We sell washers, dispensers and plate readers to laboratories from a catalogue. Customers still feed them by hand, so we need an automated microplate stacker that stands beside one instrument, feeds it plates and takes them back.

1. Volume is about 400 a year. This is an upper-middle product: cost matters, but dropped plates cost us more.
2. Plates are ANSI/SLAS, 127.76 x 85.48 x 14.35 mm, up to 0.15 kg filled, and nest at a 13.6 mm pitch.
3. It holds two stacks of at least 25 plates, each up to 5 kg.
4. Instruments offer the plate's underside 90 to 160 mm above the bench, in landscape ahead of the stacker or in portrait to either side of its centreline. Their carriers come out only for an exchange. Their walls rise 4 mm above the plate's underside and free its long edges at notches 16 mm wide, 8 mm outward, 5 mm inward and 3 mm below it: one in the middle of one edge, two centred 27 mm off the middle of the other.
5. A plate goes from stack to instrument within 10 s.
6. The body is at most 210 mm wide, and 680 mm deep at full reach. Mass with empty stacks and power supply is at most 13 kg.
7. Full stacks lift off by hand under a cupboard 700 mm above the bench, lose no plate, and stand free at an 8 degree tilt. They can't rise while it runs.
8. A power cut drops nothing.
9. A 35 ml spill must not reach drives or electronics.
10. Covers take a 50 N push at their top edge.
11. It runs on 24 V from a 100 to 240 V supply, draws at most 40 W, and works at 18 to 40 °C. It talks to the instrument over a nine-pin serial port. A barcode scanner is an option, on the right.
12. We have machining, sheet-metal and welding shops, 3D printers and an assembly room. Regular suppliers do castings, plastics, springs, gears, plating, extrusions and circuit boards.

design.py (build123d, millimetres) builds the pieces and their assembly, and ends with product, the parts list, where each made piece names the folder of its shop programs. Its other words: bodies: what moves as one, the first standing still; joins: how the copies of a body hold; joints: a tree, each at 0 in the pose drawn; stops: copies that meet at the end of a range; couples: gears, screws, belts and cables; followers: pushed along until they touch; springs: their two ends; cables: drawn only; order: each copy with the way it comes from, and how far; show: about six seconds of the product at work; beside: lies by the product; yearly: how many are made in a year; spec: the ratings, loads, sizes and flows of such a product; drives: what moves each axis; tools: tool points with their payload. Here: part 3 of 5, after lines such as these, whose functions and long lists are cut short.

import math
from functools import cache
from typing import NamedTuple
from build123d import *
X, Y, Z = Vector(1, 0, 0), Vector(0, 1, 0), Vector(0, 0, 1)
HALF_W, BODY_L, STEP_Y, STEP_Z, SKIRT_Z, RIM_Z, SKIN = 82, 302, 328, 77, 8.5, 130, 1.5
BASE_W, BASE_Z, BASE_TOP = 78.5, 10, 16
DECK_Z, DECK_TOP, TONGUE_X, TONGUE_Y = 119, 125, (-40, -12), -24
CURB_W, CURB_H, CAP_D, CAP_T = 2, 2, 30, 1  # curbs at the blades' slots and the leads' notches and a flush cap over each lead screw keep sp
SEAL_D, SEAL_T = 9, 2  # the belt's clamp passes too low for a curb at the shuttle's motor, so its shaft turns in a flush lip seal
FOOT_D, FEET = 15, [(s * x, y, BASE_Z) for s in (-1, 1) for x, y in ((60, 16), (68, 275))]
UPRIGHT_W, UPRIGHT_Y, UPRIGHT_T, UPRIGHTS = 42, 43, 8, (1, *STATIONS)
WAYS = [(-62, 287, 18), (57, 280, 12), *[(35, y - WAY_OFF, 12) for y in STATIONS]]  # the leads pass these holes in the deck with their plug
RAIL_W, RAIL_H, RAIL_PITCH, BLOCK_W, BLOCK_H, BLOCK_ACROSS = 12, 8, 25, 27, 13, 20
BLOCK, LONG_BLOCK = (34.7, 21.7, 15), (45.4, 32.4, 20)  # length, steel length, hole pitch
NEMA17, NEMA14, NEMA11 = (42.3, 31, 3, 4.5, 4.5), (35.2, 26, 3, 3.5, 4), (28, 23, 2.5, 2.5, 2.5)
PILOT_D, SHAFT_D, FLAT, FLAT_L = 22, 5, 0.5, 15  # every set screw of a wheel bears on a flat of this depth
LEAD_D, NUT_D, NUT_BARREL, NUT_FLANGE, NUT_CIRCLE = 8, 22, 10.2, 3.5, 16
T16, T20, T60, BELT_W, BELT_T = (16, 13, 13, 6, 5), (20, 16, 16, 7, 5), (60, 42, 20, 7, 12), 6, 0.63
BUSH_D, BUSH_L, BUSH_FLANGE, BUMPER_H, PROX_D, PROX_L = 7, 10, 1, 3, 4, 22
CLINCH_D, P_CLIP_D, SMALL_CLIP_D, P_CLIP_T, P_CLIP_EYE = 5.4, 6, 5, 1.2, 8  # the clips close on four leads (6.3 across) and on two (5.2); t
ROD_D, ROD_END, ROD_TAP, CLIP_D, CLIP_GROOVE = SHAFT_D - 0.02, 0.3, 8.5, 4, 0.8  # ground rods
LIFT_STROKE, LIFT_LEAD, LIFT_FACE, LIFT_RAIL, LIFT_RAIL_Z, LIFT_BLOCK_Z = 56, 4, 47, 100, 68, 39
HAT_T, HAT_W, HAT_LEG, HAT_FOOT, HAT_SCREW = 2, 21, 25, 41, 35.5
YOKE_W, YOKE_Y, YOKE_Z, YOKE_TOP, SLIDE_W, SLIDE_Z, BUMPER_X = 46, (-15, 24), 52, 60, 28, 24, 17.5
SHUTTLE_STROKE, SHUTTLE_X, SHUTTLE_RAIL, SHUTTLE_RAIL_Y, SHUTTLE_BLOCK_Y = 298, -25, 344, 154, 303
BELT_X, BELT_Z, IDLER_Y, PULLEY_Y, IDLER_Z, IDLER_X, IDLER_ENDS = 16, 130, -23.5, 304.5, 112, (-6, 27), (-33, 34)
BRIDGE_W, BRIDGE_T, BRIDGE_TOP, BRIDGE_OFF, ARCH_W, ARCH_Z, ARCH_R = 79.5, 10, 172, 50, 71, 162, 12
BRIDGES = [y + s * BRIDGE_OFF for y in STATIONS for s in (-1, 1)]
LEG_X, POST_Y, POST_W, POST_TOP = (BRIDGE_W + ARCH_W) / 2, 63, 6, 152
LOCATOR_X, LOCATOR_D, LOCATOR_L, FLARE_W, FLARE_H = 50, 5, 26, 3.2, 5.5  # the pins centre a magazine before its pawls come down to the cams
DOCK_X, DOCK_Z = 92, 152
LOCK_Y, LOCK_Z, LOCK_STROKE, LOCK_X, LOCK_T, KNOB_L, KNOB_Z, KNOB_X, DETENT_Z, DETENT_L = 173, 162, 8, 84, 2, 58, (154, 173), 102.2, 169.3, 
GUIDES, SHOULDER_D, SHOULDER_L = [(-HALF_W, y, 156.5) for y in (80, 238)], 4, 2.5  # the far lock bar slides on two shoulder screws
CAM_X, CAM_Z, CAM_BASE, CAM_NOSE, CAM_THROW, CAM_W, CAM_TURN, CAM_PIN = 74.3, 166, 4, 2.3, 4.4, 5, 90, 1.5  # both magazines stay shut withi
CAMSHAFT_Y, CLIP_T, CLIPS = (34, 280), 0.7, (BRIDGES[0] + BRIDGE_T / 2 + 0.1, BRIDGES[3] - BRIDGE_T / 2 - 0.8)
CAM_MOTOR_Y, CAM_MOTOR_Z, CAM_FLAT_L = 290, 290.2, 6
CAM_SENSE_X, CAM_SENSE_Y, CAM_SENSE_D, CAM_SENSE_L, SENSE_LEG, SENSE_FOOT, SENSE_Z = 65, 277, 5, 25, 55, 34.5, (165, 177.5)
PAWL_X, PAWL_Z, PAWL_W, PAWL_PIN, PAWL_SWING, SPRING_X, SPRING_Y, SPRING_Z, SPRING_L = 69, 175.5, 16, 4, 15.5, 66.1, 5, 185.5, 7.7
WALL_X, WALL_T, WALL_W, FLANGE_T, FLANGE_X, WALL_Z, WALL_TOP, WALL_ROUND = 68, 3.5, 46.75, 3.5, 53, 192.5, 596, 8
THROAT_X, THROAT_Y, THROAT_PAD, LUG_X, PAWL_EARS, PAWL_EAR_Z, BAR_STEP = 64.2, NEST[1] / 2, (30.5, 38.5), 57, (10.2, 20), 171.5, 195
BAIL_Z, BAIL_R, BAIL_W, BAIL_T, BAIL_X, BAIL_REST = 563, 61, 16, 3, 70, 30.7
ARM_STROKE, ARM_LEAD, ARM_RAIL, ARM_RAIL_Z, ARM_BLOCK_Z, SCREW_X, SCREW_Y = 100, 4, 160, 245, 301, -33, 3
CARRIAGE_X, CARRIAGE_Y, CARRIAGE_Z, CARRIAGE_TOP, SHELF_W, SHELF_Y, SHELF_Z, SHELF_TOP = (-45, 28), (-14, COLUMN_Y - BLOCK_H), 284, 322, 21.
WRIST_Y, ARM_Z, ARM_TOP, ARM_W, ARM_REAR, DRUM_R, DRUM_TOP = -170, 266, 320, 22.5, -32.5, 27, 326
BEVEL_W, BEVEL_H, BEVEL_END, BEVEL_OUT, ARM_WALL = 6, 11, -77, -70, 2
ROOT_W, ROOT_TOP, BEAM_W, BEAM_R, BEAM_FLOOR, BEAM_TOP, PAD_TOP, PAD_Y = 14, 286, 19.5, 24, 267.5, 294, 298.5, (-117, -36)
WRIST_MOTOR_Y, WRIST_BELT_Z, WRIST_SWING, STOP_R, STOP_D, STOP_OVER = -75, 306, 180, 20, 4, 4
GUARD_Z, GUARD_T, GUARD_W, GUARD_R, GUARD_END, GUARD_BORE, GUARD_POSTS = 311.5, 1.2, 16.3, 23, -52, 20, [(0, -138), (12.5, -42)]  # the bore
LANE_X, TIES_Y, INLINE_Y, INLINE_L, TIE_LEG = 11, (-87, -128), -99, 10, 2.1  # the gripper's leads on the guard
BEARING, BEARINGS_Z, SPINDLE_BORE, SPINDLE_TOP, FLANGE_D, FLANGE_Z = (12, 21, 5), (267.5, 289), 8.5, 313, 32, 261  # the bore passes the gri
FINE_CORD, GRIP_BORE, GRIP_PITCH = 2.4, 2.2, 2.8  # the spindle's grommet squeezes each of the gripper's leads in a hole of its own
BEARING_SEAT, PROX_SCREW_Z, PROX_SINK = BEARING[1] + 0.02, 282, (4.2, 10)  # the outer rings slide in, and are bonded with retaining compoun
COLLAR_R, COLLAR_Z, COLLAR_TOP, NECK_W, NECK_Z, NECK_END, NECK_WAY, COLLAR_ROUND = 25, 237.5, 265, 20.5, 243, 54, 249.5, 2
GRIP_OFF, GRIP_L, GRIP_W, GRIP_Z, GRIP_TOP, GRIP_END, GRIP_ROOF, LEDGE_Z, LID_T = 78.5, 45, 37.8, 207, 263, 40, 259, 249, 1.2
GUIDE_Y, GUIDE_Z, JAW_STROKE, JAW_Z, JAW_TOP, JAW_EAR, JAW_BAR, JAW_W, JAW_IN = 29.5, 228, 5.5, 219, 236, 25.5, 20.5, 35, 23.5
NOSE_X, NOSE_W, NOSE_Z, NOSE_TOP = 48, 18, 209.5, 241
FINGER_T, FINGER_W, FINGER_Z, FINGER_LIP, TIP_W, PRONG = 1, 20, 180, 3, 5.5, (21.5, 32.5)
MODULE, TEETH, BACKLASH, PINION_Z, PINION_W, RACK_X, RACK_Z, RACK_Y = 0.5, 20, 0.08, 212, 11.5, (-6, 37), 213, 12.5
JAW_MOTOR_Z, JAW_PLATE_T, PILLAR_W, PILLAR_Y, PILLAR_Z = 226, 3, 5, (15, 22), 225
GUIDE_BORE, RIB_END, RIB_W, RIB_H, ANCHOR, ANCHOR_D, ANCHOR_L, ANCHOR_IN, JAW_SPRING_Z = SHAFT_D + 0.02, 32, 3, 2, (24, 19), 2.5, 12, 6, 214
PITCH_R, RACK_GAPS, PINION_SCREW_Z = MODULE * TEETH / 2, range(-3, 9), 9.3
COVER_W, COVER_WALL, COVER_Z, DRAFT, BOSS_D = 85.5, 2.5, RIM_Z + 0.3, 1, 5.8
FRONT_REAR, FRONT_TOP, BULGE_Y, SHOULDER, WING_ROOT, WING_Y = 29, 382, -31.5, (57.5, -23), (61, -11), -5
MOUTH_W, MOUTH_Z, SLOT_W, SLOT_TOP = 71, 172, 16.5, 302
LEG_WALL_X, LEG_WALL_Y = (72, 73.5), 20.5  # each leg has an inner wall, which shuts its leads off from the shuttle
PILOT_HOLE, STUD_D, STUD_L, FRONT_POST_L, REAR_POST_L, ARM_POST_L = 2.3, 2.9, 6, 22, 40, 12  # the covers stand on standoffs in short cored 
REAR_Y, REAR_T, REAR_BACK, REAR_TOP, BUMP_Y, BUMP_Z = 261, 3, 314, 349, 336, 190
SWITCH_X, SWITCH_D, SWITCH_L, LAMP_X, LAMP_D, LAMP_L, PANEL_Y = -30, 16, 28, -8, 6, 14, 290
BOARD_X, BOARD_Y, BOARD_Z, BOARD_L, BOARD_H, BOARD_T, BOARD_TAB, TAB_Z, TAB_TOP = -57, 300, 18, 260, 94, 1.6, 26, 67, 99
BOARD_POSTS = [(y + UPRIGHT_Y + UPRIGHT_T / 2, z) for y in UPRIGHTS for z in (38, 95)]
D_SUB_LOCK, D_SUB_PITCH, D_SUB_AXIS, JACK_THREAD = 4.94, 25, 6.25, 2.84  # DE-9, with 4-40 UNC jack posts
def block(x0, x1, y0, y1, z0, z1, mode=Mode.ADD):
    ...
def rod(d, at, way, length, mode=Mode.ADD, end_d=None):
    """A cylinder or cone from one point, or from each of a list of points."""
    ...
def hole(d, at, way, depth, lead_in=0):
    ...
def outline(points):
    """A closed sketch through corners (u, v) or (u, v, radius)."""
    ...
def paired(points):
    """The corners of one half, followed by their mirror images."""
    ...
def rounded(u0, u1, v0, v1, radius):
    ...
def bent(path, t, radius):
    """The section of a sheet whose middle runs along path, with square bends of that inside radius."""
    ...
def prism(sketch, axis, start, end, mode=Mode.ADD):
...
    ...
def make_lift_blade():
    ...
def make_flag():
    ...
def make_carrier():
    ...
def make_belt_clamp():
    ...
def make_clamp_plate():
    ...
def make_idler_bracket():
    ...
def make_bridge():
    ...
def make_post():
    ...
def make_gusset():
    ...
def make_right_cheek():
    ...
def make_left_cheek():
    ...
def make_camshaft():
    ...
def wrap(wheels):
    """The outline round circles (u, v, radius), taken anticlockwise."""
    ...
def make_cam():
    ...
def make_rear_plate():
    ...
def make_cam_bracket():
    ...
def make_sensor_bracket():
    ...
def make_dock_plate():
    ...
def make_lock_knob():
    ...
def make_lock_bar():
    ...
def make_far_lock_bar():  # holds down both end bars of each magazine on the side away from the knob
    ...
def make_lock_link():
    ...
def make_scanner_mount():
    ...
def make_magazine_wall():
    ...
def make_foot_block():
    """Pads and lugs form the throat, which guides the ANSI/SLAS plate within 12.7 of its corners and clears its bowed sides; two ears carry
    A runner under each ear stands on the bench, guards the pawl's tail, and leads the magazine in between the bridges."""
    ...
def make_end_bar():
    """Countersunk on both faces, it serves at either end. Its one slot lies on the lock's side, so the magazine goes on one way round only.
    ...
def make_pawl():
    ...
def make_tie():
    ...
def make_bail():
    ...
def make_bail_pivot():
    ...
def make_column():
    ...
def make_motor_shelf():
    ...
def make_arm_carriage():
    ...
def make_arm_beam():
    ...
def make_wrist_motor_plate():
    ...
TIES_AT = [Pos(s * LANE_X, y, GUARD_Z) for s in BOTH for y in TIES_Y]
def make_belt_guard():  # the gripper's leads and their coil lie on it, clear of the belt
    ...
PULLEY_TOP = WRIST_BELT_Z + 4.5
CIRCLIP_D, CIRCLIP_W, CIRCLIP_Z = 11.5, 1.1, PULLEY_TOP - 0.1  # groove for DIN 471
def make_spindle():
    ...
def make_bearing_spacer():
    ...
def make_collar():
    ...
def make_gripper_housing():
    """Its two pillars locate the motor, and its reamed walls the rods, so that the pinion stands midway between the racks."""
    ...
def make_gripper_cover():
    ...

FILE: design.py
def make_jaw():
    half = [(JAW_BAR, JAW_IN, 3.2), (JAW_STROKE, JAW_IN, 1), (JAW_STROKE, JAW_W, 1), (JAW_EAR, JAW_W, 1), (JAW_EAR, JAW_IN - 2.3, 2.6),
            (JAW_EAR + 7, JAW_IN - 2.3, 2.6), (JAW_EAR + 10, JAW_IN, 1), (GRIP_END, JAW_IN, 0.5), (GRIP_END, NOSE_W, 2.6), (NOSE_X, NOSE_W)]
    with BuildPart() as jaw:
        prism(outline(half + [(p[0], -p[1], *p[2:]) for p in half[::-1]]), "z", NOSE_Z, NOSE_TOP)
        block(0, NOSE_X - 5, -JAW_W, JAW_W, JAW_TOP, NOSE_TOP, Mode.SUBTRACT)
        block(0, RACK_X[1] + 1, -JAW_W, JAW_W, NOSE_Z, JAW_Z, Mode.SUBTRACT)
        for s in BOTH:
            block(0, GRIP_END + 2, s * NOSE_W, s * JAW_W, NOSE_Z, JAW_Z, Mode.SUBTRACT)
            hole(BUSH_D, (JAW_STROKE, s * GUIDE_Y, GUIDE_Z), X, JAW_EAR - JAW_STROKE, 0.3)
            hole(ANCHOR_D, (ANCHOR[0], s * ANCHOR[1], JAW_Z), Z, ANCHOR_IN + 1)
        block(JAW_BAR, RIB_END, RACK_Y, RACK_Y + RIB_W, JAW_Z - RIB_H, JAW_Z)  # the rack's back lies against this rib
        for screws in (FINGER_SCREWS, RACK_SCREWS, FLAG_SCREWS.moved(HALF_TURN * JAW_FLAG)):
            screws.tap()
    return jaw.part


def finger(half, lips):
    """A stainless blade whose lips catch the plate from underneath."""
    x, knee = NOSE_X + FINGER_T / 2, FINGER_Z + 2 * FINGER_T
    prism(outline(paired([(FINGER_W, JAW_TOP, 1), *half])), "x", NOSE_X, NOSE_X + FINGER_T)
    for y0, y1 in lips:
        prism(bent([(x, knee + 1), (x, FINGER_Z + FINGER_T / 2), (NOSE_X - FINGER_LIP, FINGER_Z + FINGER_T / 2)], FINGER_T, FINGER_T), "y", y0, y1)
    FINGER_SCREWS.clear()


def make_narrow_finger():
    with BuildPart() as blade:
        finger([(FINGER_W, 209, 2), (TIP_W, FINGER_Z + 3), (TIP_W, FINGER_Z + 2.5)], [(-TIP_W, TIP_W)])
    return blade.part


def make_wide_finger():
    inner, outer = PRONG
    with BuildPart() as blade:
        finger([(FINGER_W, 206.5, 1), (outer, 196, 2), (outer, FINGER_Z + 2.5), (inner, FINGER_Z + 2.5), (inner, 189, 1)], [(inner, outer), (-outer, -inner)])
    return blade.part


def make_guide_rod():
    with BuildPart() as guide:
        rod(ROD_D, (-GRIP_L, 0, 0), X, 2 * GRIP_L)
        chamfer(guide.edges().filter_by(GeomType.CIRCLE), ROD_END)
        for s in BOTH:
            hole(3, (s * GRIP_L, 0, 0), X * -s, ROD_TAP)
    return guide.part


def make_jaw_motor_plate():
    with BuildPart() as plate:
        prism(rounded(-14.7, 14.7, -PILLAR_Y[1] - 0.5, PILLAR_Y[1] + 0.5, 4), "z", JAW_MOTOR_Z - JAW_PLATE_T, JAW_MOTOR_Z)
        for s in BOTH:  # the tongue between these steps fits between the pillars
            block(-GRIP_L, GRIP_L, s * (PILLAR_Y[0] - 0.02), s * GRIP_W, PILLAR_Z, JAW_MOTOR_Z, Mode.SUBTRACT)
        hole(PILOT_D + 0.05, (0, 0, JAW_MOTOR_Z), -Z, JAW_PLATE_T)  # NEMA 11 pilot
        JAW_MOTOR.clear()
        JAW_PLATE.clear()
    return plate.part


PRESSURE = math.radians(20)
PINION_BORE = SHAFT_D + 0.02


def make_pinion():
    base, root, tip = PITCH_R * math.cos(PRESSURE), PITCH_R - 1.25 * MODULE, PITCH_R + MODULE

    def flank(r, side):
        a = math.acos(min(base / r, 1))
        turn = side * ((math.pi * MODULE / 2 + BACKLASH) / (2 * PITCH_R) - math.tan(PRESSURE) + PRESSURE + math.tan(a) - a)
        return r * math.cos(turn), r * math.sin(turn)

    with BuildSketch() as gap:
        with BuildLine():
            for side in BOTH:
                Line(flank(root, side), flank(base, side))
                ThreePointArc(*[flank(r, side) for r in (base, PITCH_R + 0.1, tip + 0.1)])
            Line(flank(root, -1), flank(root, 1))
            Line(flank(tip + 0.1, -1), flank(tip + 0.1, 1))
        make_face()
    with BuildPart() as pinion:
        with BuildSketch():
            Circle(tip)
            with PolarLocations(0, TEETH):
                add(gap.sketch, mode=Mode.SUBTRACT)
        extrude(amount=PINION_W)
        hole(PINION_BORE, (0, 0, PINION_W), -Z, PINION_W, 0.3)
        hole(2.5, (0, 0, PINION_SCREW_Z), X, tip)
    return pinion.part


def make_rack(toothed=True):
    pitch, half, slope = math.pi * MODULE, (math.pi * MODULE / 2 + BACKLASH) / 2, math.tan(PRESSURE)
    with BuildPart() as rack:
        block(*RACK_X, PITCH_R - MODULE, RACK_Y, RACK_Z, JAW_Z)
        if toothed:
            gap = outline(paired([(half + MODULE * slope, PITCH_R - MODULE), (half - 1.25 * MODULE * slope, PITCH_R + 1.25 * MODULE)]))
            with BuildSketch(Plane.XY.offset(RACK_Z)):
                with Locations(*[((k + 0.5) * pitch, 0) for k in RACK_GAPS]):
                    add(gap)
            extrude(amount=JAW_Z - RACK_Z, mode=Mode.SUBTRACT)
        RACK_SCREWS.clear()
    return rack.part


# Moulded covers: each is a skin less the same skin set in by the wall

def lean(run, degrees=DRAFT):
    return run * math.tan(math.radians(degrees))


@cache
def front_skin(inset=0):
    rear, wing = FRONT_REAR + inset, (COVER_W - lean(FRONT_REAR - WING_Y), WING_Y)
    with BuildPart() as skin:
        with BuildSketch(Plane.XY.offset(COVER_Z - 5)) as plan:
            with BuildLine():
                ThreePointArc((-SHOULDER[0], SHOULDER[1]), (0, BULGE_Y), SHOULDER)
                Polyline(paired([SHOULDER, WING_ROOT, wing, (COVER_W + lean(20), FRONT_REAR + 20)]))
            make_face()
            for (x, y), radius in ((SHOULDER, 6), (WING_ROOT, 3), (wing, 3)):
                fillet([plan.vertices().sort_by_distance((s * x, y, 0))[0] for s in BOTH], radius)
            if inset:
                offset(amount=-inset)
        extrude(amount=FRONT_TOP)
        run, low = rear - BULGE_Y + 5, COVER_Z - inset
        prism(outline([(rear, low), (rear, FRONT_TOP - inset), (rear - run, FRONT_TOP - inset - lean(run)), (rear - run, low + lean(run, 2.5))]), "x", -HALF_W - 10, HALF_W + 10, Mode.INTERSECT)
        if not inset:
            fillet([e for e in skin.faces().sort_by(Axis.Z)[-1].edges() if e.center().Y < FRONT_REAR - 1], 2)
    return skin.part


def boss_tops(name):
    screws, post = COVER_POSTS[name]
    return [Vector(p) + screws.way * (screws.grip + post) for p in screws.points]


def bosses(name, height=12):
    """Takes a cover's screw bosses out of its room."""
    rod(BOSS_D, boss_tops(name), COVER_POSTS[name][0].way, height, Mode.SUBTRACT, BOSS_D + 2 * lean(height, 0.5))


def core_bosses(name, depth):
    """Each pilot hole runs on into the wall and leaves a floor of 0.7 of it, so that the show face doesn't sink."""
    rod(PILOT_HOLE, boss_tops(name), COVER_POSTS[name][0].way, depth, Mode.SUBTRACT, PILOT_HOLE - 2 * lean(depth, 0.5))


def make_front_cover():
    with BuildPart() as room:
        add(front_skin(COVER_WALL))
        bosses("Front cover")
        for s in BOTH:
            wall = rounded(*sorted(s * x for x in LEG_WALL_X), COVER_Z - 10, MOUTH_Z - 1, 0)
            extrude(Plane.XZ.offset(-LEG_WALL_Y) * wall, amount=LEG_WALL_Y - WING_ROOT[1], dir=-Y, taper=-0.5, mode=Mode.SUBTRACT)
    mouth = outline(paired([(MOUTH_W + 0.6, COVER_Z - 10), (MOUTH_W + 0.6, MOUTH_Z - 7, 4), (MOUTH_W - 4, MOUTH_Z + 1, 4), (SLOT_W + 1.2, MOUTH_Z + 1), (SLOT_W + 1.2, SLOT_TOP, 4)]))
    with BuildPart() as cover:
        add(front_skin())
        add(room.part, mode=Mode.SUBTRACT)
        extrude(Plane.XZ.offset(-5) * mouth, amount=5 - BULGE_Y + 1, dir=-Y, taper=2, mode=Mode.SUBTRACT)
        core_bosses("Front cover", 9)
    return cover.part


@cache
def rear_skin(inset=0):
    front, top, low, r = REAR_Y + REAR_T, REAR_TOP - inset, COVER_Z - inset, 3 - inset
    run, w = BUMP_Y - front, COVER_W - inset
    with BuildPart() as skin:
        prism(outline([(front - inset, low), (front - inset, top), (REAR_BACK - inset, top - lean(REAR_BACK - front), r), (REAR_BACK - inset, BUMP_Z - inset, 1 + inset),
                       (BUMP_Y - inset, BUMP_Z - inset - lean(BUMP_Y - REAR_BACK, 3), r), (BUMP_Y - inset, low + lean(run, 2))]), "x", -w - 1, w + 1)
        prism(outline(paired([(w, front - inset - 1), (w - lean(run), BUMP_Y + 1)])), "z", low - 1, top + 1, Mode.INTERSECT)
    return skin.part


SWITCH_AT, LAMP_AT = [Pos(x, PANEL_Y, REAR_TOP - lean(PANEL_Y - REAR_Y - REAR_T)) * Rot(-DRAFT, 0, 0) for x in (SWITCH_X, LAMP_X)]
PANEL_HOLES, ROOF_UP = [(SWITCH_AT.position, SWITCH_D), (LAMP_AT.position, LAMP_D)], Plane(SWITCH_AT).z_dir
UNDER_ROOF = seat((0, 0, -COVER_WALL - lean(COVER_WALL)), -Z, X)


def make_rear_cover(drilled=True):
    with BuildPart() as room:
        add(rear_skin(COVER_WALL))
        bosses("Rear cover")
    with BuildPart() as cover:
        add(rear_skin())
        add(room.part, mode=Mode.SUBTRACT)
        core_bosses("Rear cover", REAR_BACK - 0.7 * COVER_WALL - REAR_Y - REAR_T - REAR_POST_L)
        for at, d in PANEL_HOLES * drilled:
            hole(d + 0.2, at + ROOF_UP, -ROOF_UP, 6)
    return cover.part


@cache
def arm_skin(inset=0):
    low, top = ARM_Z - inset, ARM_TOP - inset
    w, knee = ARM_W - inset - lean(ARM_TOP - BEVEL_H - ARM_Z), ARM_TOP - BEVEL_H - inset / 4
    with BuildPart() as bevel:
        prism(outline([(w + BEVEL_W / 2, knee - BEVEL_H / 2), (w + BEVEL_W / 2, knee + 2 * BEVEL_H), (w - 2 * BEVEL_W, knee + 2 * BEVEL_H)]), "y", WRIST_Y - 1, ARM_REAR)
        a, b, c = Vector(w, BEVEL_END, knee), Vector(w - BEVEL_W, BEVEL_END, knee + BEVEL_H), Vector(w, BEVEL_OUT, knee + BEVEL_H)
        split(bisect_by=Plane(origin=a + Y * inset, z_dir=(b - a).cross(c - a)), keep=Keep.BOTTOM)
    with BuildPart() as skin:
        extrude(Plane.XY.offset(low) * outline(paired([(ARM_W - inset, WRIST_Y), (ARM_W - inset, ARM_REAR - inset, 5 - inset)])), amount=top - low, dir=Z, taper=DRAFT)
        add([bevel.part, bevel.part.mirror(Plane.YZ)], mode=Mode.SUBTRACT)
        rod(2 * (DRUM_R - inset), (0, WRIST_Y, low), Z, DRUM_TOP - inset - low, end_d=2 * (DRUM_R - inset - lean(DRUM_TOP - ARM_Z)))
        if not inset:
            fillet(skin.edges().sort_by(Axis.Z)[-1], 1.2)
    return skin.part


def make_arm_cover():
    with BuildPart() as room:
        add(arm_skin(ARM_WALL))
        bosses("Arm cover")
    with BuildPart() as cover:
        add(arm_skin())
        add(room.part, mode=Mode.SUBTRACT)
        prism(outline(paired([(ROOT_W + 1.5, ARM_Z - 1), (ROOT_W + 0.4, ROOT_TOP + 11, 2)])), "y", ARM_REAR - 6, ARM_REAR + 1, Mode.SUBTRACT)
        core_bosses("Arm cover", ARM_TOP - 0.7 * ARM_WALL - PAD_TOP - ARM_POST_L)
    return cover.part


# Bought parts

@cache
def make_screw(head, d, length):
    with BuildPart() as screw:
        rod(d, (0, 0, 0), -Z, length)
        if head == SUNK:
            high = 0
            rod(2.24 * d, (0, 0, 0), -Z, 0.62 * d, end_d=d)
        else:
            wide, high = {CAP: (1.5 * d + 1, d), BUTTON: (1.9 * d, 0.55 * d), FLANGED: (1.75 * d, 0.55 * d), PAN: (5.6, 2.4), THUMB: (4 * d, 2.5)}[head]
            rod(wide, (0, 0, 0), Z, high)
            fillet(screw.edges().sort_by(Axis.Z)[-1], high * {CAP: 0.1, THUMB: 0.3}.get(head, 0.8))
            if head == FLANGED:
                rod(2.3 * d, (0, 0, 0), Z, 0.2 * d)
        if head == THUMB:
            return screw.part
        with BuildSketch(Plane.XY.offset(high)):
            if head == PAN:
                Rectangle(2.8, 0.6)
                Rectangle(0.6, 2.8)
            else:
                RegularPolygon(d * (0.4 if head == CAP else 0.31), 6, major_radius=False)
        extrude(amount=-0.4 * d, mode=Mode.SUBTRACT)
    return screw.part


@cache
def make_round(d, length, bore=0, edge=0):
    """A pin, bush, ring, bumper or spring, standing on z = 0."""
    with BuildPart() as piece:
        rod(d, (0, 0, 0), Z, length)
        if edge:
            chamfer(piece.edges().filter_by(GeomType.CIRCLE), edge)
        if bore:
            hole(bore, (0, 0, 0), Z, length)
    return piece.part


def make_hanging(d, length):
    """A set screw or bumper, hanging from z = 0."""
    with BuildPart() as piece:
        rod(d, (0, 0, 0), -Z, length)
    return piece.part


PAWL_SPRING = {"wire": 0.3, "outer": 3, "active_coils": 11, "free_length": 10.8, "fitted_length": SPRING_L}  # 1.2 N shut, 2.2 N open
DETENT_SPRING = {"wire": 0.4, "outer": 3, "active_coils": 6, "free_length": 6.9, "fitted_length": DETENT_L}  # 2.9 N on the ball
JAW_SPRING = {"wire": 0.3, "outer": 4, "active_coils": 50, "free_length": 22.1, "fitted_length": 2 * ANCHOR[0] - ANCHOR_D}  # hooked round its anchors it pulls 1 N open, and 0.7 N on the plate


def make_small_spring():
    return make_round(PAWL_SPRING["outer"], SPRING_L, PAWL_SPRING["outer"] - 2 * PAWL_SPRING["wire"])


def make_detent_spring():
    return make_round(DETENT_SPRING["outer"], DETENT_L, DETENT_SPRING["outer"] - 2 * DETENT_SPRING["wire"])


def make_jaw_spring():
    return make_round(JAW_SPRING["outer"], JAW_SPRING["fitted_length"], JAW_SPRING["outer"] - 2 * JAW_SPRING["wire"])


def make_stator(nema, length, shaft=SHAFT_D):
    side, pitch, thread, deep, corner = nema
    with BuildPart() as motor:
        block(-side / 2, side / 2, -side / 2, side / 2, -length, 0)
        chamfer(motor.edges().filter_by(Axis.Z), corner)
        rod(PILOT_D, (0, 0, 0), Z, 2)
        hole(shaft + 0.2, (0, 0, 2), -Z, length)
        for u, v in square(pitch):
            hole(thread, (u, v, 0), -Z, deep)
        block(-7, 7, -side / 2, 5 - side / 2, 2.5 - length, 7 - length, Mode.SUBTRACT)  # keyed socket for the lead
    return motor.part


def make_rotor(length, out, d=SHAFT_D):
    with BuildPart() as shaft:
        rod(d, (0, 0, 2.2 - length), Z, length + out - 2.2)
        chamfer(shaft.edges().sort_by(Axis.Z)[-1], d / 10)
        if d == SHAFT_D:
            block(d / 2 - FLAT, d, -d, d, out - FLAT_L, out, Mode.SUBTRACT)
    return shaft.part


def make_lead_nut():
    with BuildPart() as nut:
        rod(NUT_BARREL, (0, 0, -10), Z, 15)
        rod(NUT_D, (0, 0, 0), Z, NUT_FLANGE)
        hole(LEAD_D + 0.1, (0, 0, -10), Z, 15)
        for u, v in ring(NUT_CIRCLE, 4):
            hole(3.5, (u, v, 0), Z, NUT_FLANGE)
            hole(5.7, (u, v, NUT_FLANGE), Z, 2)
    return nut.part


def rail_section(play):
    w = RAIL_W / 2 + play
    return outline(paired([(w, -play), (w, 3.6), (w - 1, 4.6), (w - 1, 5.4), (w, 6.4), (w, RAIL_H + play)]))


def make_rail(length):
    with BuildPart() as rail:
        prism(rail_section(0), "x", -length / 2, length / 2)
        rail_screws(length, 0).clear()
    return rail.part


def make_rail_block(size):
    length, steel, pitch = size
    with BuildPart() as carriage:
        block(-steel / 2, steel / 2, -BLOCK_W / 2, BLOCK_W / 2, 3, BLOCK_H)
        block(-length / 2, length / 2, 0.4 - BLOCK_W / 2, BLOCK_W / 2 - 0.4, 3, BLOCK_H - 0.5)
        prism(rail_section(0.1), "x", -length / 2, length / 2, Mode.SUBTRACT)
        for u, v in square(pitch, BLOCK_ACROSS):
            hole(3, (u, v, BLOCK_H), -Z, 3.5)
    return carriage.part


def tip_radius(pulley):
    return pulley[0] / math.pi - 0.25


def toothed(pulley, low):
    for z in (low, low + 8):
        rod(pulley[1], (0, 0, z), Z, 1)
    rod(2 * tip_radius(pulley), (0, 0, low), Z, 9)
    with Locations(*[(u, v, low + 4.5) for u, v in ring(2 * tip_radius(pulley) - 0.3, pulley[0])]):
        Cylinder(0.55, 7, mode=Mode.SUBTRACT)


def make_pulley(size):
    _, _, hub, hub_length, bore = size
    with BuildPart() as pulley:
        rod(hub, (0, 0, 0), Z, hub_length)
        toothed(size, hub_length)
        hole(bore, (0, 0, 0), Z, hub_length + 9)
        hole(3, (0, 0, hub_length / 2), X, hub)
    return pulley.part


def make_idler_wheel():
    with BuildPart() as wheel:
        toothed(T20, -4.5)
        hole(8.05, (0, 0, -4.5), Z, 9)
        hole(9.05, (0, 0, -2), Z, 4)
    return wheel.part


def make_idler_race():
    with BuildPart() as race:
        rod(8, (0, 0, -4.6), Z, 9.2)
        rod(9, (0, 0, -1.95), Z, 3.9)
        hole(5.05, (0, 0, -4.6), Z, 9.2)
    return race.part


def make_belt(wheels):
    with BuildPart() as belt:
        prism(wrap([(u, v, tip_radius(p) + BELT_T) for u, v, p in wheels]), "z", -BELT_W / 2, BELT_W / 2)
        prism(wrap([(u, v, tip_radius(p)) for u, v, p in wheels]), "z", -BELT_W / 2, BELT_W / 2, Mode.SUBTRACT)
    return belt.part


def make_home_switch():
    with BuildPart() as switch:
        prism(rounded(-12.3, 12.3, -3.2, 3.2, 3), "z", 0, 2.5)
        block(-6, 6, -3.2, 3.2, 0, 11)
        block(-2, 2, -3.2, 3.2, 4, 11, Mode.SUBTRACT)
        SWITCH_SCREWS.clear()
    return switch.part


def make_plate_sensor():
    with BuildPart() as sensor:
        block(-5, 5, -7, 7, 0, 8)
        prism(rounded(-5, 5, 0, 15, 2), "z", 0, 3)
        hole(3.4, (0, 11, 0), Z, 3)
        for s in BOTH:
            hole(3, (0, s * 2.5, 8), -Z, 0.5)
    return sensor.part

def make_foot():
    with BuildPart() as foot:
        rod(FOOT_D, (0, 0, 0), -Z, BASE_Z)
        fillet(foot.edges().sort_by(Axis.Z)[0], 2)
        rod(4, (0, 0, 0), Z, 10)
    return foot.part


def make_standoff(length, stud=3):
    with BuildPart() as post:
        with BuildSketch():
            RegularPolygon(2.75, 6, major_radius=False)
        extrude(amount=length)
        hole(3, (0, 0, length), -Z, 7)
        rod(stud, (0, 0, 0), -Z, STUD_L)
    return post.part


def make_shoulder_screw():  # DIN 923
    with BuildPart() as screw:
        rod(3, (0, 0, 0), -Z, 4.5)
        rod(SHOULDER_D, (0, 0, 0), Z, SHOULDER_L)
        rod(7, (0, 0, SHOULDER_L), Z, 1.8)
        block(-4, 4, -0.4, 0.4, SHOULDER_L + 0.9, SHOULDER_L + 1.8, Mode.SUBTRACT)
    return screw.part


def make_spring_anchor():  # DIN 1469
    neck = JAW_Z + ANCHOR_IN - JAW_SPRING_Z - 0.4
    with BuildPart() as pin:
        add(make_round(ANCHOR_D, ANCHOR_L, edge=0.3))
        add(make_round(2 * ANCHOR_D, 0.8, 1.2).moved(Pos(0, 0, neck)), mode=Mode.SUBTRACT)
    return pin.part


def make_jack_post():
    with BuildPart() as post:
        with BuildSketch():
            RegularPolygon(2.38, 6, major_radius=False)
        extrude(amount=4.8)
        hole(JACK_THREAD, (0, 0, 4.8), -Z, 4)
        rod(JACK_THREAD, (0, 0, 0), -Z, 5)
    return post.part


def make_cable_tie():
    with BuildPart() as tie:
        prism(rounded(-TIE_LEG - 0.5, TIE_LEG + 0.5, -1, GUARD_T + FINE_CORD + 1, 1), "y", -1.25, 1.25)
        block(0.5 - TIE_LEG, TIE_LEG - 0.5, -1.25, 1.25, 0, GUARD_T + FINE_CORD, Mode.SUBTRACT)
    return tie.part


def make_inline_plug(ways):
    w = (1.25 * ways + 2.2) / 2
    with BuildPart() as plug:
        block(-w, w, -INLINE_L / 2, INLINE_L / 2, 0, 4)
    return plug.part


def make_spindle_grommet():
    with BuildPart() as grommet:
        rod(SPINDLE_BORE + 0.1, (0, 0, 0), -Z, 5)
        rod(SPINDLE_BORE + 2, (0, 0, 0), Z, 1)
        hole(GRIP_BORE, [(0, s * GRIP_PITCH / 2, 1) for s in BOTH], -Z, 6, 0.3)
    return grommet.part


def make_clip(outer, inner, t, gap):
    with BuildPart() as clip:
        add(make_round(outer, t, inner))
        block(0, outer, -gap / 2, gap / 2, 0, t, Mode.SUBTRACT)
    return clip.part


def make_spring_pin(d, length):
    with BuildPart() as pin:
        rod(d, (0, 0, 0), -Z, length)
        chamfer(pin.edges().filter_by(GeomType.CIRCLE), d / 10)
        hole(0.6 * d, (0, 0, 0), -Z, length)
        block(-0.06 * d, 0.06 * d, -d, 0, -length, 0, Mode.SUBTRACT)
    return pin.part


def make_panel_nut(d, flats, t):
    with BuildPart() as nut:
        with BuildSketch():
            RegularPolygon(flats / 2, 6, major_radius=False)
            Circle(d / 2, mode=Mode.SUBTRACT)
        extrude(amount=t)
        corner = flats / math.sqrt(3)
        crown = [(flats / 2, 0), (corner + 0.1, corner + 0.1 - flats / 2), (corner + 0.1, t - corner - 0.1 + flats / 2), (flats / 2, t)]
        revolve(Plane.XZ * outline([(0, 0), *crown, (0, t)]), Axis.Z, mode=Mode.INTERSECT)
    return nut.part


def make_grommet(d):
    """A rubber sleeve for a hole of d in the deck, with a lip on each face."""
    t = DECK_TOP - DECK_Z
    with BuildPart() as grommet:
        rod(d, (0, 0, 0), Z, t)
        rod(d + 2, [(0, 0, -1), (0, 0, t)], Z, 1)
        hole(d - 2, (0, 0, -1), Z, t + 2)
    return grommet.part


def make_bearing_ring(outer):
    bore, d, wide = BEARING
    with BuildPart() as race:
        if outer:
            add(make_round(d, wide, 15.4))
            add(make_round(d, 1.6, 14.1).moved(Pos(0, 0, 1.7)))
        else:
            add(make_round(14.9, wide, bore))
            add(make_round(d, 1.64, 14).moved(Pos(0, 0, 1.68)), mode=Mode.SUBTRACT)
    return race.part


def make_flanged_bush():
    with BuildPart() as bush:
        rod(BUSH_D, (0, 0, 0), -Z, 4)
        rod(11, (0, 0, 0), Z, BUSH_FLANGE)
        hole(SHAFT_D + 0.03, (0, 0, BUSH_FLANGE), -Z, 5)
    return bush.part


def make_clinch_nut():
    with BuildPart() as nut:
        rod(7.9, (0, 0, 0), Z, 2)
        rod(CLINCH_D, (0, 0, 0), -Z, 0.9)
        hole(4, (0, 0, 2), -Z, 2.9)
    return nut.part


def make_p_clip(d):
    x, high = -d / 2 - P_CLIP_EYE, d / 2 + P_CLIP_T
    with BuildPart() as clip:
        rod(2 * high, (x, -5, high), Y, 10)
        block(x, 5, -5, 5, 0, 2 * P_CLIP_T)
        fillet(clip.edges().filter_by(Axis.Z).group_by(Axis.X)[-1], 4)
        hole(d, (x, -5, high), Y, 10)
        hole(4.4, (0, 0, 0), Z, 2 * P_CLIP_T)
    return clip.part


def make_ball():
    with BuildPart() as ball:
        Sphere(1.5)
    return ball.part


def make_panel_part(head, high, d, length):
    """A switch or lamp with a threaded neck."""
    with BuildPart() as piece:
        rod(head, (0, 0, 0), Z, high)
        fillet(piece.edges().sort_by(Axis.Z)[-1], high / 2)
        rod(d, (0, 0, 0), -Z, length)
    return piece.part


def make_d_sub(male):
    """A right-angle nine-pin D-sub on the board's edge at x = 0, with threaded inserts for its jack posts."""
    contacts, inserts = [(-1, k * 1.385, 4.9 + 2.84 * (k % 2 == 0)) for k in range(-4, 5)], [(0, s * D_SUB_PITCH / 2, D_SUB_AXIS) for s in BOTH]
    with BuildPart() as port:
        block(0, 1, -15.4, 15.4, 0, 2 * D_SUB_AXIS)
        block(1, 8, -9, 9, 0, 10.5)
        block(1, 10, -15.4, 15.4, 0, 2.5)
        if male:
            prism(outline(paired([(7.7, 2.2, 2.2), (9, 10.4, 2.2)])), "x", -6, 0)
            prism(outline(paired([(7.2, 2.7, 1.8), (8.4, 9.9, 1.8)])), "x", -6, -1, Mode.SUBTRACT)
            rod(1, contacts, -X, 4.5)
        else:
            prism(outline(paired([(7.1, 2.8, 1.8), (8.3, 9.8, 1.8)])), "x", -6, 0)
            hole(1.1, contacts, -X, 5)
        rod(5, inserts, X, 4.5)
        hole(JACK_THREAD, inserts, X, 4.5)
        rod(3.1, [(D_SUB_LOCK, s * D_SUB_PITCH / 2, 0) for s in BOTH], -Z, 3)
    return port.part


def make_adapter():
    with BuildPart() as adapter:
        block(-55, 55, -24, 24, 0, 30)
        fillet(adapter.edges(), 4)
    return adapter.part


def make_mains_plug():  # NEMA 1-15
    with BuildPart() as plug:
        block(-11, 11, 0, 24, 0, 16)
        fillet(plug.edges(), 4)
        rod(11, (0, 22, 8), Y, 14, end_d=7)
        for s in BOTH:
            block(s * 5.6, s * 7.1, -16, 1, 4.8, 11.2)
    return plug.part


# The screws: pattern, the places where it stands, and the body at each place
HERE, FRAME = [Pos()], ["frame"]
LIFTS, MAGAZINES, JAWS = ["front lift", "rear lift"], ["front magazine", "rear magazine"], ["near jaw", "far jaw"]
PAWLS = ["front right pawl", "front left pawl", "rear right pawl", "rear left pawl"]
SWITCHES_AT = [*[m * LIFT_HOME for m in AT_STATIONS], SHUTTLE_HOME, ARM_HOME, AT_GRIP * JAW_HOME]
FLAGS_AT = [*[m * LIFT_FLAG for m in AT_STATIONS], SHUTTLE_FLAG, ARM_FLAG, AT_GRIP * JAW_FLAG]
FLAG_BODIES = [*LIFTS, "shuttle", "arm", "far jaw"]


def twice(names):
    return [name for name in names for _ in BOTH]


FASTENERS = {
    "Upright foot screw": (UPRIGHT_FEET, AT_UPRIGHTS, FRAME), "Upright head screw": (UPRIGHT_HEADS, AT_UPRIGHTS, FRAME),
    "Lift bracket screw": (HAT_FEET, AT_STATIONS, FRAME), "Lift motor screw": (LIFT_MOTOR, AT_STATIONS, FRAME),
    "Lift rail screw": (LIFT_RAIL_SCREWS, AT_STATIONS, FRAME), "Lift block screw": (LIFT_BLOCK, AT_STATIONS, LIFTS),
    "Yoke screw": (YOKE_SCREWS, AT_STATIONS, LIFTS), "Lift nut screw": (LIFT_NUT, AT_STATIONS, LIFTS), "Blade screw": (BLADE_SCREWS, AT_SIDES, twice(LIFTS)),
    "Switch screw": (SWITCH_SCREWS, SWITCHES_AT, [*FRAME * 4, "wrist"]), "Flag screw": (FLAG_SCREWS, FLAGS_AT, FLAG_BODIES), "Sensor screw": (PLATE_SENSOR, AT_STATIONS, FRAME),
    "Shuttle rail screw": (SHUTTLE_RAIL_SCREWS, HERE, FRAME), "Shuttle motor screw": (SHUTTLE_MOTOR, HERE, FRAME), "Carrier screw": (CARRIER_SCREWS, HERE, ["shuttle"]),
    "Clamp screw": (CLAMP_SCREWS, HERE, ["shuttle"]), "Belt screw": (BELT_SCREWS, HERE, ["shuttle"]), "Idler bracket screw": (IDLER_SCREWS, HERE, FRAME),
    "Idler bolt": (IDLER_BOLT, HERE, FRAME), "Tension screw": (TENSION_SCREW, HERE, FRAME), "Leg screw": (LEG_SCREWS, AT_LEGS, FRAME), "Column screw": (COLUMN_SCREWS, HERE, FRAME),
    "Rear plate screw": (REAR_PLATE_SCREWS, HERE, FRAME), "Right gusset screw": (GUSSET_SCREWS[1], HERE, FRAME), "Left gusset screw": (GUSSET_SCREWS[-1], HERE, FRAME),
    "Right cheek screw": (CHEEK_SCREWS[1], HERE, FRAME), "Left cheek screw": (CHEEK_SCREWS[-1], HERE, FRAME), "Dock screw": (DOCK_SCREWS[0], HERE, FRAME),
    "Rear dock screw": (DOCK_SCREWS[1], HERE, FRAME), "Link screw": (LINK_SCREWS, AT_LINK, ["lock"]), "Sensor bracket screw": (SENSE_SCREWS, HERE, FRAME),
    "Knob screw": (KNOB_SCREWS, HERE, ["lock"]), "Mount screw": (MOUNT_SCREWS, HERE, FRAME), "Cam bracket screw": (CAM_HAT_FEET, HERE, FRAME),
    "Cam motor screw": (CAM_MOTOR, HERE, FRAME), "Arm rail screw": (ARM_RAIL_SCREWS, HERE, FRAME), "Arm block screw": (ARM_BLOCK, HERE, ["arm"]),
    "Arm nut screw": (ARM_NUT, HERE, ["arm"]), "Shelf screw": (SHELF_SCREWS, HERE, FRAME), "Arm motor screw": (ARM_MOTOR, HERE, FRAME),
    "Beam screw": (BEAM_SCREWS, HERE, ["arm"]), "Wrist motor screw": (WRIST_MOTOR, HERE, ["arm"]), "Wrist plate screw": (WRIST_PLATE, HERE, ["arm"]),
    "Spindle screw": (SPINDLE_SCREWS, [AT_WRIST], ["wrist"]), "Neck screw": (NECK_SCREWS, [AT_GRIP], ["wrist"]), "Guide screw": (GUIDE_SCREWS, AT_JAWS, ["wrist"]),
    "Gripper cover screw": (LID_SCREWS, AT_JAWS, ["wrist"]), "Finger screw": (FINGER_SCREWS, AT_JAWS, JAWS), "Rack screw": (RACK_SCREWS, AT_JAWS, JAWS),
    "Gripper motor screw": (JAW_MOTOR, [AT_GRIP], ["wrist"]), "Gripper plate screw": (JAW_PLATE, [AT_GRIP], ["wrist"]), "Guard screw": (GUARD_SCREWS, HERE, ["arm"]),
    "Wall screw": (WALL_SCREWS, AT_SIDES, twice(MAGAZINES)), "End bar screw": (BAR_SCREWS, AT_SIDES, twice(MAGAZINES)), "Tie screw": (TIE_SCREWS, AT_STATIONS, MAGAZINES),
    "Pivot screw": (PIVOT_SCREW, AT_SIDES, twice(MAGAZINES)), "Pawl stop screw": (PAWL_SCREW, AT_SIDES, PAWLS), "Cable clip screw": (P_CLIP_SCREW, P_CLIPS_AT, ["frame", "arm", "frame", "frame"]),
    "Bench bracket screw": (BENCH_SCREWS, AT_BENCH, FRAME),
    "Housing screw": (HEM_SCREWS[1], HERE, FRAME), "Front hem screw": (FRONT_HEM_SCREWS, HERE, FRAME), "Panel hem screw": (HEM_SCREWS[-1], HERE, FRAME),
    "Side panel screw": (PANEL_SCREWS, HERE, FRAME), "Rear panel screw": (BACK_SCREWS, HERE, FRAME), "Board screw": (BOARD_SCREWS, HERE, FRAME),
    "Front cover screw": (FRONT_COVER, HERE, FRAME), "Rear cover screw": (REAR_COVER, HERE, FRAME),
    "Arm cover screw": (ARM_COVER, HERE, ["arm"]),
}
SET_SCREWS = {"shuttle": (T20, "shuttle rotor"), "cam motor": (T16, "cam rotor"), "left": (T16, "left camshaft"), "wrist": (T16, "wrist rotor"), "spindle": (T60, "wrist")}
ADAPTER_AT, PLUG_AT = Pos(-45, 400, 0), Pos(80, 372, 0) * Rot(0, 0, 60)
MOTOR_L, FLAT_MOTOR_L, WRIST_MOTOR_L, SMALL_MOTOR_L, LIFT_SCREW_L, ARM_SCREW_L = 34, 20, 28, 32, 76, 155
BOARD_POST_L, GUARD_POST_L = -BOARD_X - UPRIGHT_W, round(GUARD_Z - PAD_TOP)
JAW_SPRING_X = JAW_SPRING["fitted_length"] / 2
BALL_X = DOCK_X + 0.82


def fitted(name):
    screws, mounts, _ = FASTENERS[name]
    return [place * make_screw(screws.head, screws.d, screws.length) for place in screws.places(*mounts)]


def cover_standoffs(name):
    screws, length = COVER_POSTS[name]
    return [seat(at, -screws.way) * make_standoff(length, STUD_D) for at in boss_tops(name)]


def spread(piece, places, offset=Pos()):
    return [place * offset * piece for place in places]


if __name__ == "__main__":
    rail_block, lead_nut, small_pulley, small_spring = make_rail_block(BLOCK), make_lead_nut(), make_pulley(T16), make_small_spring()
    bush = make_round(BUSH_D, BUSH_L, SHAFT_D + 0.03)
    screw_stator, bumper = make_stator(NEMA17, MOTOR_L, LEAD_D), make_hanging(10, BUMPER_H)
    assembly = Compound(children=[
        Pos() * make_deck(),  # Deck-1
        Pos() * make_base_plate(),  # Base plate-1
        *spread(make_deck_cap(), AT_STATIONS, Pos(0, 0, DECK_TOP - CAP_T)),  # Deck cap
        *spread(make_upright(), AT_UPRIGHTS),  # Upright
        *spread(make_foot(), map(Pos, FEET)),  # Foot
        *spread(make_bench_bracket(), AT_BENCH),  # Bench bracket
        Pos() * make_housing(),  # Housing-1
        Pos() * make_side_panel(),  # Side panel-1
        Pos() * make_rear_panel(),  # Rear panel-1
        AT_BOARD * make_board(),  # Controller board-1
        AT_PORTS[0] * make_d_sub(True),  # Neighbour port-1
        AT_PORTS[1] * make_d_sub(False),  # Scanner port-1
        *spread(make_jack_post(), [m * seat((-SKIN, s * D_SUB_PITCH / 2, D_SUB_AXIS), -X, Y) for m in AT_PORTS for s in BOTH]),  # Jack post
        *spread(make_standoff(BOARD_POST_L), [seat((-UPRIGHT_W, y, z), -X, Y) for y, z in BOARD_POSTS]),  # Board standoff
        *spread(make_lift_bracket(), AT_STATIONS),  # Lift bracket
        *spread(screw_stator, AT_STATIONS, Pos(0, 0, LIFT_FACE)),  # Lift motor
        *spread(make_rotor(MOTOR_L, LIFT_SCREW_L, LEAD_D), AT_STATIONS, Pos(0, 0, LIFT_FACE)),  # Lift lead screw
        *spread(lead_nut, AT_STATIONS, Pos(0, 0, YOKE_TOP)),  # Lift nut
        *spread(make_rail(LIFT_RAIL), AT_STATIONS, LIFT_RAIL_AT),  # Lift rail
        *spread(rail_block, AT_STATIONS, LIFT_RAIL_AT * Pos(LIFT_BLOCK_Z - LIFT_RAIL_Z, 0, 0)),  # Lift rail block
        *spread(make_lift_slide(), AT_STATIONS),  # Lift slide
        *spread(make_lift_yoke(), AT_STATIONS),  # Lift yoke
        *spread(make_lift_blade(), AT_SIDES),  # Lift blade
        *spread(bumper, AT_STATIONS, seat((BUMPER_X, 0, LIFT_FACE + HAT_T), -Z)),  # Bumper
        *spread(bumper, AT_STATIONS, Pos(BUMPER_X + 4, 0, DECK_Z)),  # Bumper
        Pos(SCREW_X, SCREW_Y - 11, SHELF_Z) * bumper,  # Bumper-5
        *spread(make_home_switch(), SWITCHES_AT),  # Home switch
        *spread(make_flag(), FLAGS_AT),  # Flag
        *spread(make_plate_sensor(), AT_STATIONS, PLATE_SENSOR_AT),  # Plate sensor
        SHUTTLE_RAIL_AT * make_rail(SHUTTLE_RAIL),  # Shuttle rail-1
        SHUTTLE_RAIL_AT * Pos(SHUTTLE_BLOCK_Y - SHUTTLE_RAIL_Y, 0, 0) * make_rail_block(LONG_BLOCK),  # Shuttle rail block-1
        SHUTTLE_MOTOR_AT * make_stator(NEMA17, MOTOR_L),  # Shuttle motor-1
        Pos(SHUTTLE_MOTOR_AT.position) * make_rotor(MOTOR_L, 22),  # Shuttle rotor-1
        PULLEYS_AT["shuttle"] * make_pulley(T20),  # Shuttle pulley-1
        Pos(BELT_X, PULLEY_Y, DECK_TOP - SEAL_T) * make_round(SEAL_D, SEAL_T, SHAFT_D),  # Shaft seal-1
        Pos() * make_idler_bracket(),  # Idler bracket-1
        Pos(BELT_X, IDLER_Y, BELT_Z) * make_idler_race(),  # Idler race-1
        Pos(BELT_X, IDLER_Y, BELT_Z) * make_idler_wheel(),  # Idler pulley-1
        Pos(BELT_X, 0, BELT_Z) * make_belt([(0, IDLER_Y, T20), (0, PULLEY_Y, T20)]),  # Shuttle belt-1
        Pos() * make_carrier(),  # Carrier-1
        Pos() * make_belt_clamp(),  # Belt clamp-1
        Pos() * make_clamp_plate(),  # Clamp plate-1
        Pos(STOP_PINS["front"]) * make_round(4, 14, edge=0.4),  # Short stop pin-1
        Pos(STOP_PINS["rear"]) * make_round(4, 26, edge=0.4),  # Stop pin-1
        seat(STOP_PINS["arm"], -Y) * make_round(4, 26, edge=0.4),  # Stop pin-2
        *spread(make_bridge(), AT_BRIDGES),  # Bridge
        *spread(make_round(LOCATOR_D, LOCATOR_L, edge=0.5), AT_BRIDGES, Pos(LOCATOR_X, 0, ARCH_Z)),  # Locating pin
        *spread(make_post(), [Pos(s * LEG_X, POST_Y, 0) for s in BOTH]),  # Post
        *spread(make_gusset(), [Pos(), Pos(-BRIDGE_W - HALF_W, 0, 0)]),  # Gusset
        Pos() * make_right_cheek(),  # Right cheek-1
        Pos() * make_left_cheek(),  # Left cheek-1
        *spread(bush, [seat((s * CAM_X, y - BRIDGE_T / 2, CAM_Z), Y) for y in BRIDGES[::3] for s in BOTH]),  # Camshaft bush
        *spread(make_camshaft(), AT_CAMSHAFTS),  # Camshaft
        *spread(make_cam(), AT_CAMS),  # Cam
        *spread(make_spring_pin(CAM_PIN, 2 * CAM_BASE), AT_CAMS, Pos(0, 0, CAM_BASE)),  # Cam pin
        *spread(make_clip(9, CLIP_D, CLIP_T, 3.3), [seat((s * CAM_X, y, CAM_Z), Y, -Z) for s in (1, -1) for y in CLIPS]),  # Camshaft clip
        Pos() * make_rear_plate(),  # Rear plate-1
        Pos() * make_cam_bracket(),  # Cam bracket-1
        CAM_MOTOR_AT * make_stator(NEMA17, FLAT_MOTOR_L),  # Cam motor-1
        CAM_MOTOR_AT * make_rotor(FLAT_MOTOR_L, 22),  # Cam rotor-1
        *spread(small_pulley, [PULLEYS_AT[k] for k in ("cam motor", "right", "left", "wrist")]),  # Small pulley
        seat((0, CAMSHAFT_Y[1] - T16[3] - 4.5, 0), -Y, X) * make_belt([(-CAM_X, CAM_Z, T16), (CAM_X, CAM_Z, T16), (0, CAM_MOTOR_Z, T16)]),  # Cam belt-1
        *spread(make_hanging(3, 4), [PULLEYS_AT[k] * seat((p[4] / 2 - FLAT + 4, 0, p[3] / 2), X) for k, (p, _) in SET_SCREWS.items()]),  # Set screw
        PULLEYS_AT["right"] * seat((SHAFT_D / 2 - FLAT + 5, 0, T16[3] / 2), X) * make_screw(BUTTON, 3, 5),  # Target screw-1
        Pos() * make_sensor_bracket(),  # Sensor bracket-1
        seat((CAM_SENSE_X, CAM_SENSE_Y, CAM_Z), -X) * make_round(CAM_SENSE_D, CAM_SENSE_L),  # Cam proximity switch-1
        *spread(make_panel_nut(CAM_SENSE_D, 8, 2.5), [seat((SENSE_LEG + s * HAT_T / 2, CAM_SENSE_Y, CAM_Z), X * s, Z) for s in BOTH]),  # Proximity switch nut
        Pos(0, WRIST_Y + STOP_R, ARM_Z + 4) * make_round(PROX_D, PROX_L),  # Wrist proximity switch-1
        seat((PROX_D / 2 + 6, WRIST_Y + STOP_R, PROX_SCREW_Z), X) * make_hanging(3, 6),  # Proximity switch screw-1
        *spread(make_p_clip(P_CLIP_D), P_CLIPS_AT[:3]),  # Cable clip
        P_CLIPS_AT[3] * make_p_clip(SMALL_CLIP_D),  # Small cable clip-1
        *spread(make_clinch_nut(), [seat((BRIDGE_W, y, z), -X) for y, z in CLINCH_NUTS]),  # Clinch nut
        Pos() * make_dock_plate(),  # Dock plate-1
        Pos() * make_lock_knob(),  # Lock knob-1
        Pos() * make_lock_bar(),  # Lock bar-1
        Pos() * make_far_lock_bar(),  # Far lock bar-1
        *spread(make_shoulder_screw(), [seat(at, -X) for at in GUIDES]),  # Shoulder screw
        Pos() * make_lock_link(),  # Lock link-1
        Pos(BALL_X, LOCK_Y, DETENT_Z) * make_ball(),  # Detent ball-1

        seat((BALL_X + 1.5, LOCK_Y, DETENT_Z), X) * make_detent_spring(),  # Detent spring-1
        Pos() * make_scanner_mount(),  # Scanner mount-1
        *spread(make_magazine_wall(), AT_SIDES),  # Magazine wall
        *spread(make_foot_block(), AT_SIDES),  # Foot block
        *spread(make_end_bar(), AT_END_BARS),  # End bar
        *spread(make_round(PAWL_PIN, 2 * PAWL_EARS[1], edge=0.4), AT_SIDES, seat((PAWL_X, -PAWL_EARS[1], PAWL_Z), Y)),  # Pawl pin
        *spread(make_pawl(), AT_SIDES),  # Pawl
        *spread(small_spring, AT_SIDES, seat((SPRING_X, SPRING_Y, SPRING_Z), X)),  # Pawl spring
        *spread(make_tie(), AT_STATIONS),  # Tie
        *spread(make_bail(), AT_BAILS),  # Bail
        *spread(make_bail_pivot(), AT_SIDES, seat((WALL_X, 0, BAIL_Z), X)),  # Bail pivot
        Pos() * make_column(),  # Column-1
        ARM_RAIL_AT * make_rail(ARM_RAIL),  # Arm rail-1
        ARM_RAIL_AT * Pos(ARM_BLOCK_Z - ARM_RAIL_Z, 0, 0) * make_rail_block(LONG_BLOCK),  # Arm rail block-1
        Pos() * make_motor_shelf(),  # Motor shelf-1
        ARM_MOTOR_AT * screw_stator,  # Arm motor-1
        ARM_MOTOR_AT * make_rotor(MOTOR_L, ARM_SCREW_L, LEAD_D),  # Arm lead screw-1
        seat((SCREW_X, SCREW_Y, CARRIAGE_Z), -Z, X) * lead_nut,  # Arm nut-1
        Pos() * make_arm_carriage(),  # Arm carriage-1
        Pos() * make_arm_beam(),  # Arm beam-1
        Pos() * make_wrist_motor_plate(),  # Wrist motor plate-1
        WRIST_MOTOR_AT * make_stator(NEMA14, WRIST_MOTOR_L),  # Wrist motor-1
        Pos(WRIST_MOTOR_AT.position) * make_rotor(WRIST_MOTOR_L, 17),  # Wrist rotor-1
        PULLEYS_AT["spindle"] * make_pulley(T60),  # Wrist pulley-1
        Pos(0, 0, WRIST_BELT_Z) * make_belt([(0, WRIST_Y, T60), (0, WRIST_MOTOR_Y, T16)]),  # Wrist belt-1
        *spread(make_standoff(GUARD_POST_L), [Pos(x, y, PAD_TOP) for x, y in GUARD_POSTS]),  # Guard standoff
        Pos() * make_belt_guard(),  # Belt guard-1
        *spread(make_cable_tie(), TIES_AT),  # Cable tie
        Pos(LANE_X, INLINE_Y, GUARD_Z + GUARD_T) * make_inline_plug(4),  # Motor plug-1
        Pos(-LANE_X, INLINE_Y, GUARD_Z + GUARD_T) * make_inline_plug(3),  # Sensor plug-1
        *spread(make_bearing_ring(True), [AT_WRIST * Pos(0, 0, z) for z in BEARINGS_Z]),  # Bearing outer ring
        *spread(make_bearing_ring(False), [AT_WRIST * Pos(0, 0, z) for z in BEARINGS_Z]),  # Bearing inner ring
        AT_WRIST * Pos(0, 0, BEARINGS_Z[0] + BEARING[2]) * make_bearing_spacer(),  # Bearing spacer-1
        AT_WRIST * Pos(0, 0, BEAM_TOP) * make_round(15, 0.5, 12.2),  # Wave washer-1
        AT_WRIST * Pos(0, 0, PULLEY_TOP) * make_clip(15.5, CIRCLIP_D, 1, 2),  # Circlip-1
        AT_WRIST * make_spindle(),  # Spindle-1
        AT_WRIST * Pos(0, 0, SPINDLE_TOP) * make_spindle_grommet(),  # Spindle grommet-1
        AT_WRIST * make_collar(),  # Collar-1
        AT_WRIST * Pos(-STOP_R, 0, COLLAR_TOP - 7.5) * make_round(STOP_D, 12, edge=0.3),  # Wrist stop pin-1
        AT_GRIP * make_gripper_housing(),  # Gripper housing-1
        AT_GRIP * make_gripper_cover(),  # Gripper cover-1
        *spread(make_guide_rod(), [AT_GRIP * Pos(0, s * GUIDE_Y, GUIDE_Z) for s in BOTH]),  # Guide rod
        *spread(make_jaw(), AT_JAWS),  # Jaw
        *spread(bush, [m * seat((JAW_STROKE, s * GUIDE_Y, GUIDE_Z), X) for m in AT_JAWS for s in BOTH]),  # Slide bush
        *spread(make_flanged_bush(), [m * seat((JAW_EAR, s * GUIDE_Y, GUIDE_Z), X) for m in AT_JAWS for s in BOTH]),  # Flanged bush
        *spread(make_spring_anchor(), [m * seat((ANCHOR[0], s * ANCHOR[1], JAW_Z + ANCHOR_IN), -Z) for m in AT_JAWS for s in BOTH]),  # Spring anchor
        *spread(make_jaw_spring(), [AT_GRIP * seat((-JAW_SPRING_X, s * ANCHOR[1], JAW_SPRING_Z), X) for s in BOTH]),  # Closing spring
        *spread(make_rack(), AT_JAWS),  # Rack
        AT_JAWS[0] * make_narrow_finger(),  # Narrow finger-1
        AT_JAWS[1] * make_wide_finger(),  # Wide finger-1
        AT_GRIP * make_jaw_motor_plate(),  # Gripper motor plate-1
        AT_GRIP * JAW_MOTOR_AT * make_stator(NEMA11, SMALL_MOTOR_L),  # Gripper motor-1
        AT_GRIP * seat(JAW_MOTOR_AT.position, -Z, X) * make_rotor(SMALL_MOTOR_L, 17),  # Gripper rotor-1
        AT_GRIP * Pos(0, 0, PINION_Z) * make_pinion(),  # Pinion-1
        AT_GRIP * seat((SHAFT_D / 2 - FLAT + 3, 0, PINION_Z + PINION_SCREW_Z), X) * make_hanging(2.5, 3),  # Pinion screw-1
        Pos() * make_front_cover(),  # Front cover-1
        Pos() * make_rear_cover(),  # Rear cover-1
        Pos() * make_arm_cover(),  # Arm cover-1
        *cover_standoffs("Front cover"),  # Front cover standoff
        *cover_standoffs("Rear cover"),  # Rear cover standoff
        *cover_standoffs("Arm cover"),  # Arm cover standoff
        SWITCH_AT * make_panel_part(25, 18, SWITCH_D, SWITCH_L),  # Power switch-1
        SWITCH_AT * UNDER_ROOF * make_panel_nut(SWITCH_D, 24, 8),  # Switch nut-1
        LAMP_AT * make_panel_part(8, 2, LAMP_D, LAMP_L),  # Status lamp-1
        LAMP_AT * UNDER_ROOF * make_panel_nut(LAMP_D, 10, 3),  # Lamp nut-1
        Pos(*WAYS[0][:2], DECK_Z) * make_grommet(WAYS[0][2]),  # Large grommet-1
        *spread(make_grommet(WAYS[1][2]), [Pos(x, y, DECK_Z) for x, y, _ in WAYS[1:]]),  # Grommet
        ADAPTER_AT * make_adapter(),  # Power adapter-1
        PLUG_AT * make_mains_plug(),  # Mains plug-1
        *fitted("Upright foot screw"),  # Upright foot screw
        *fitted("Upright head screw"),  # Upright head screw
        *fitted("Lift bracket screw"),  # Lift bracket screw
        *fitted("Lift motor screw"),  # Lift motor screw
        *fitted("Lift rail screw"),  # Lift rail screw
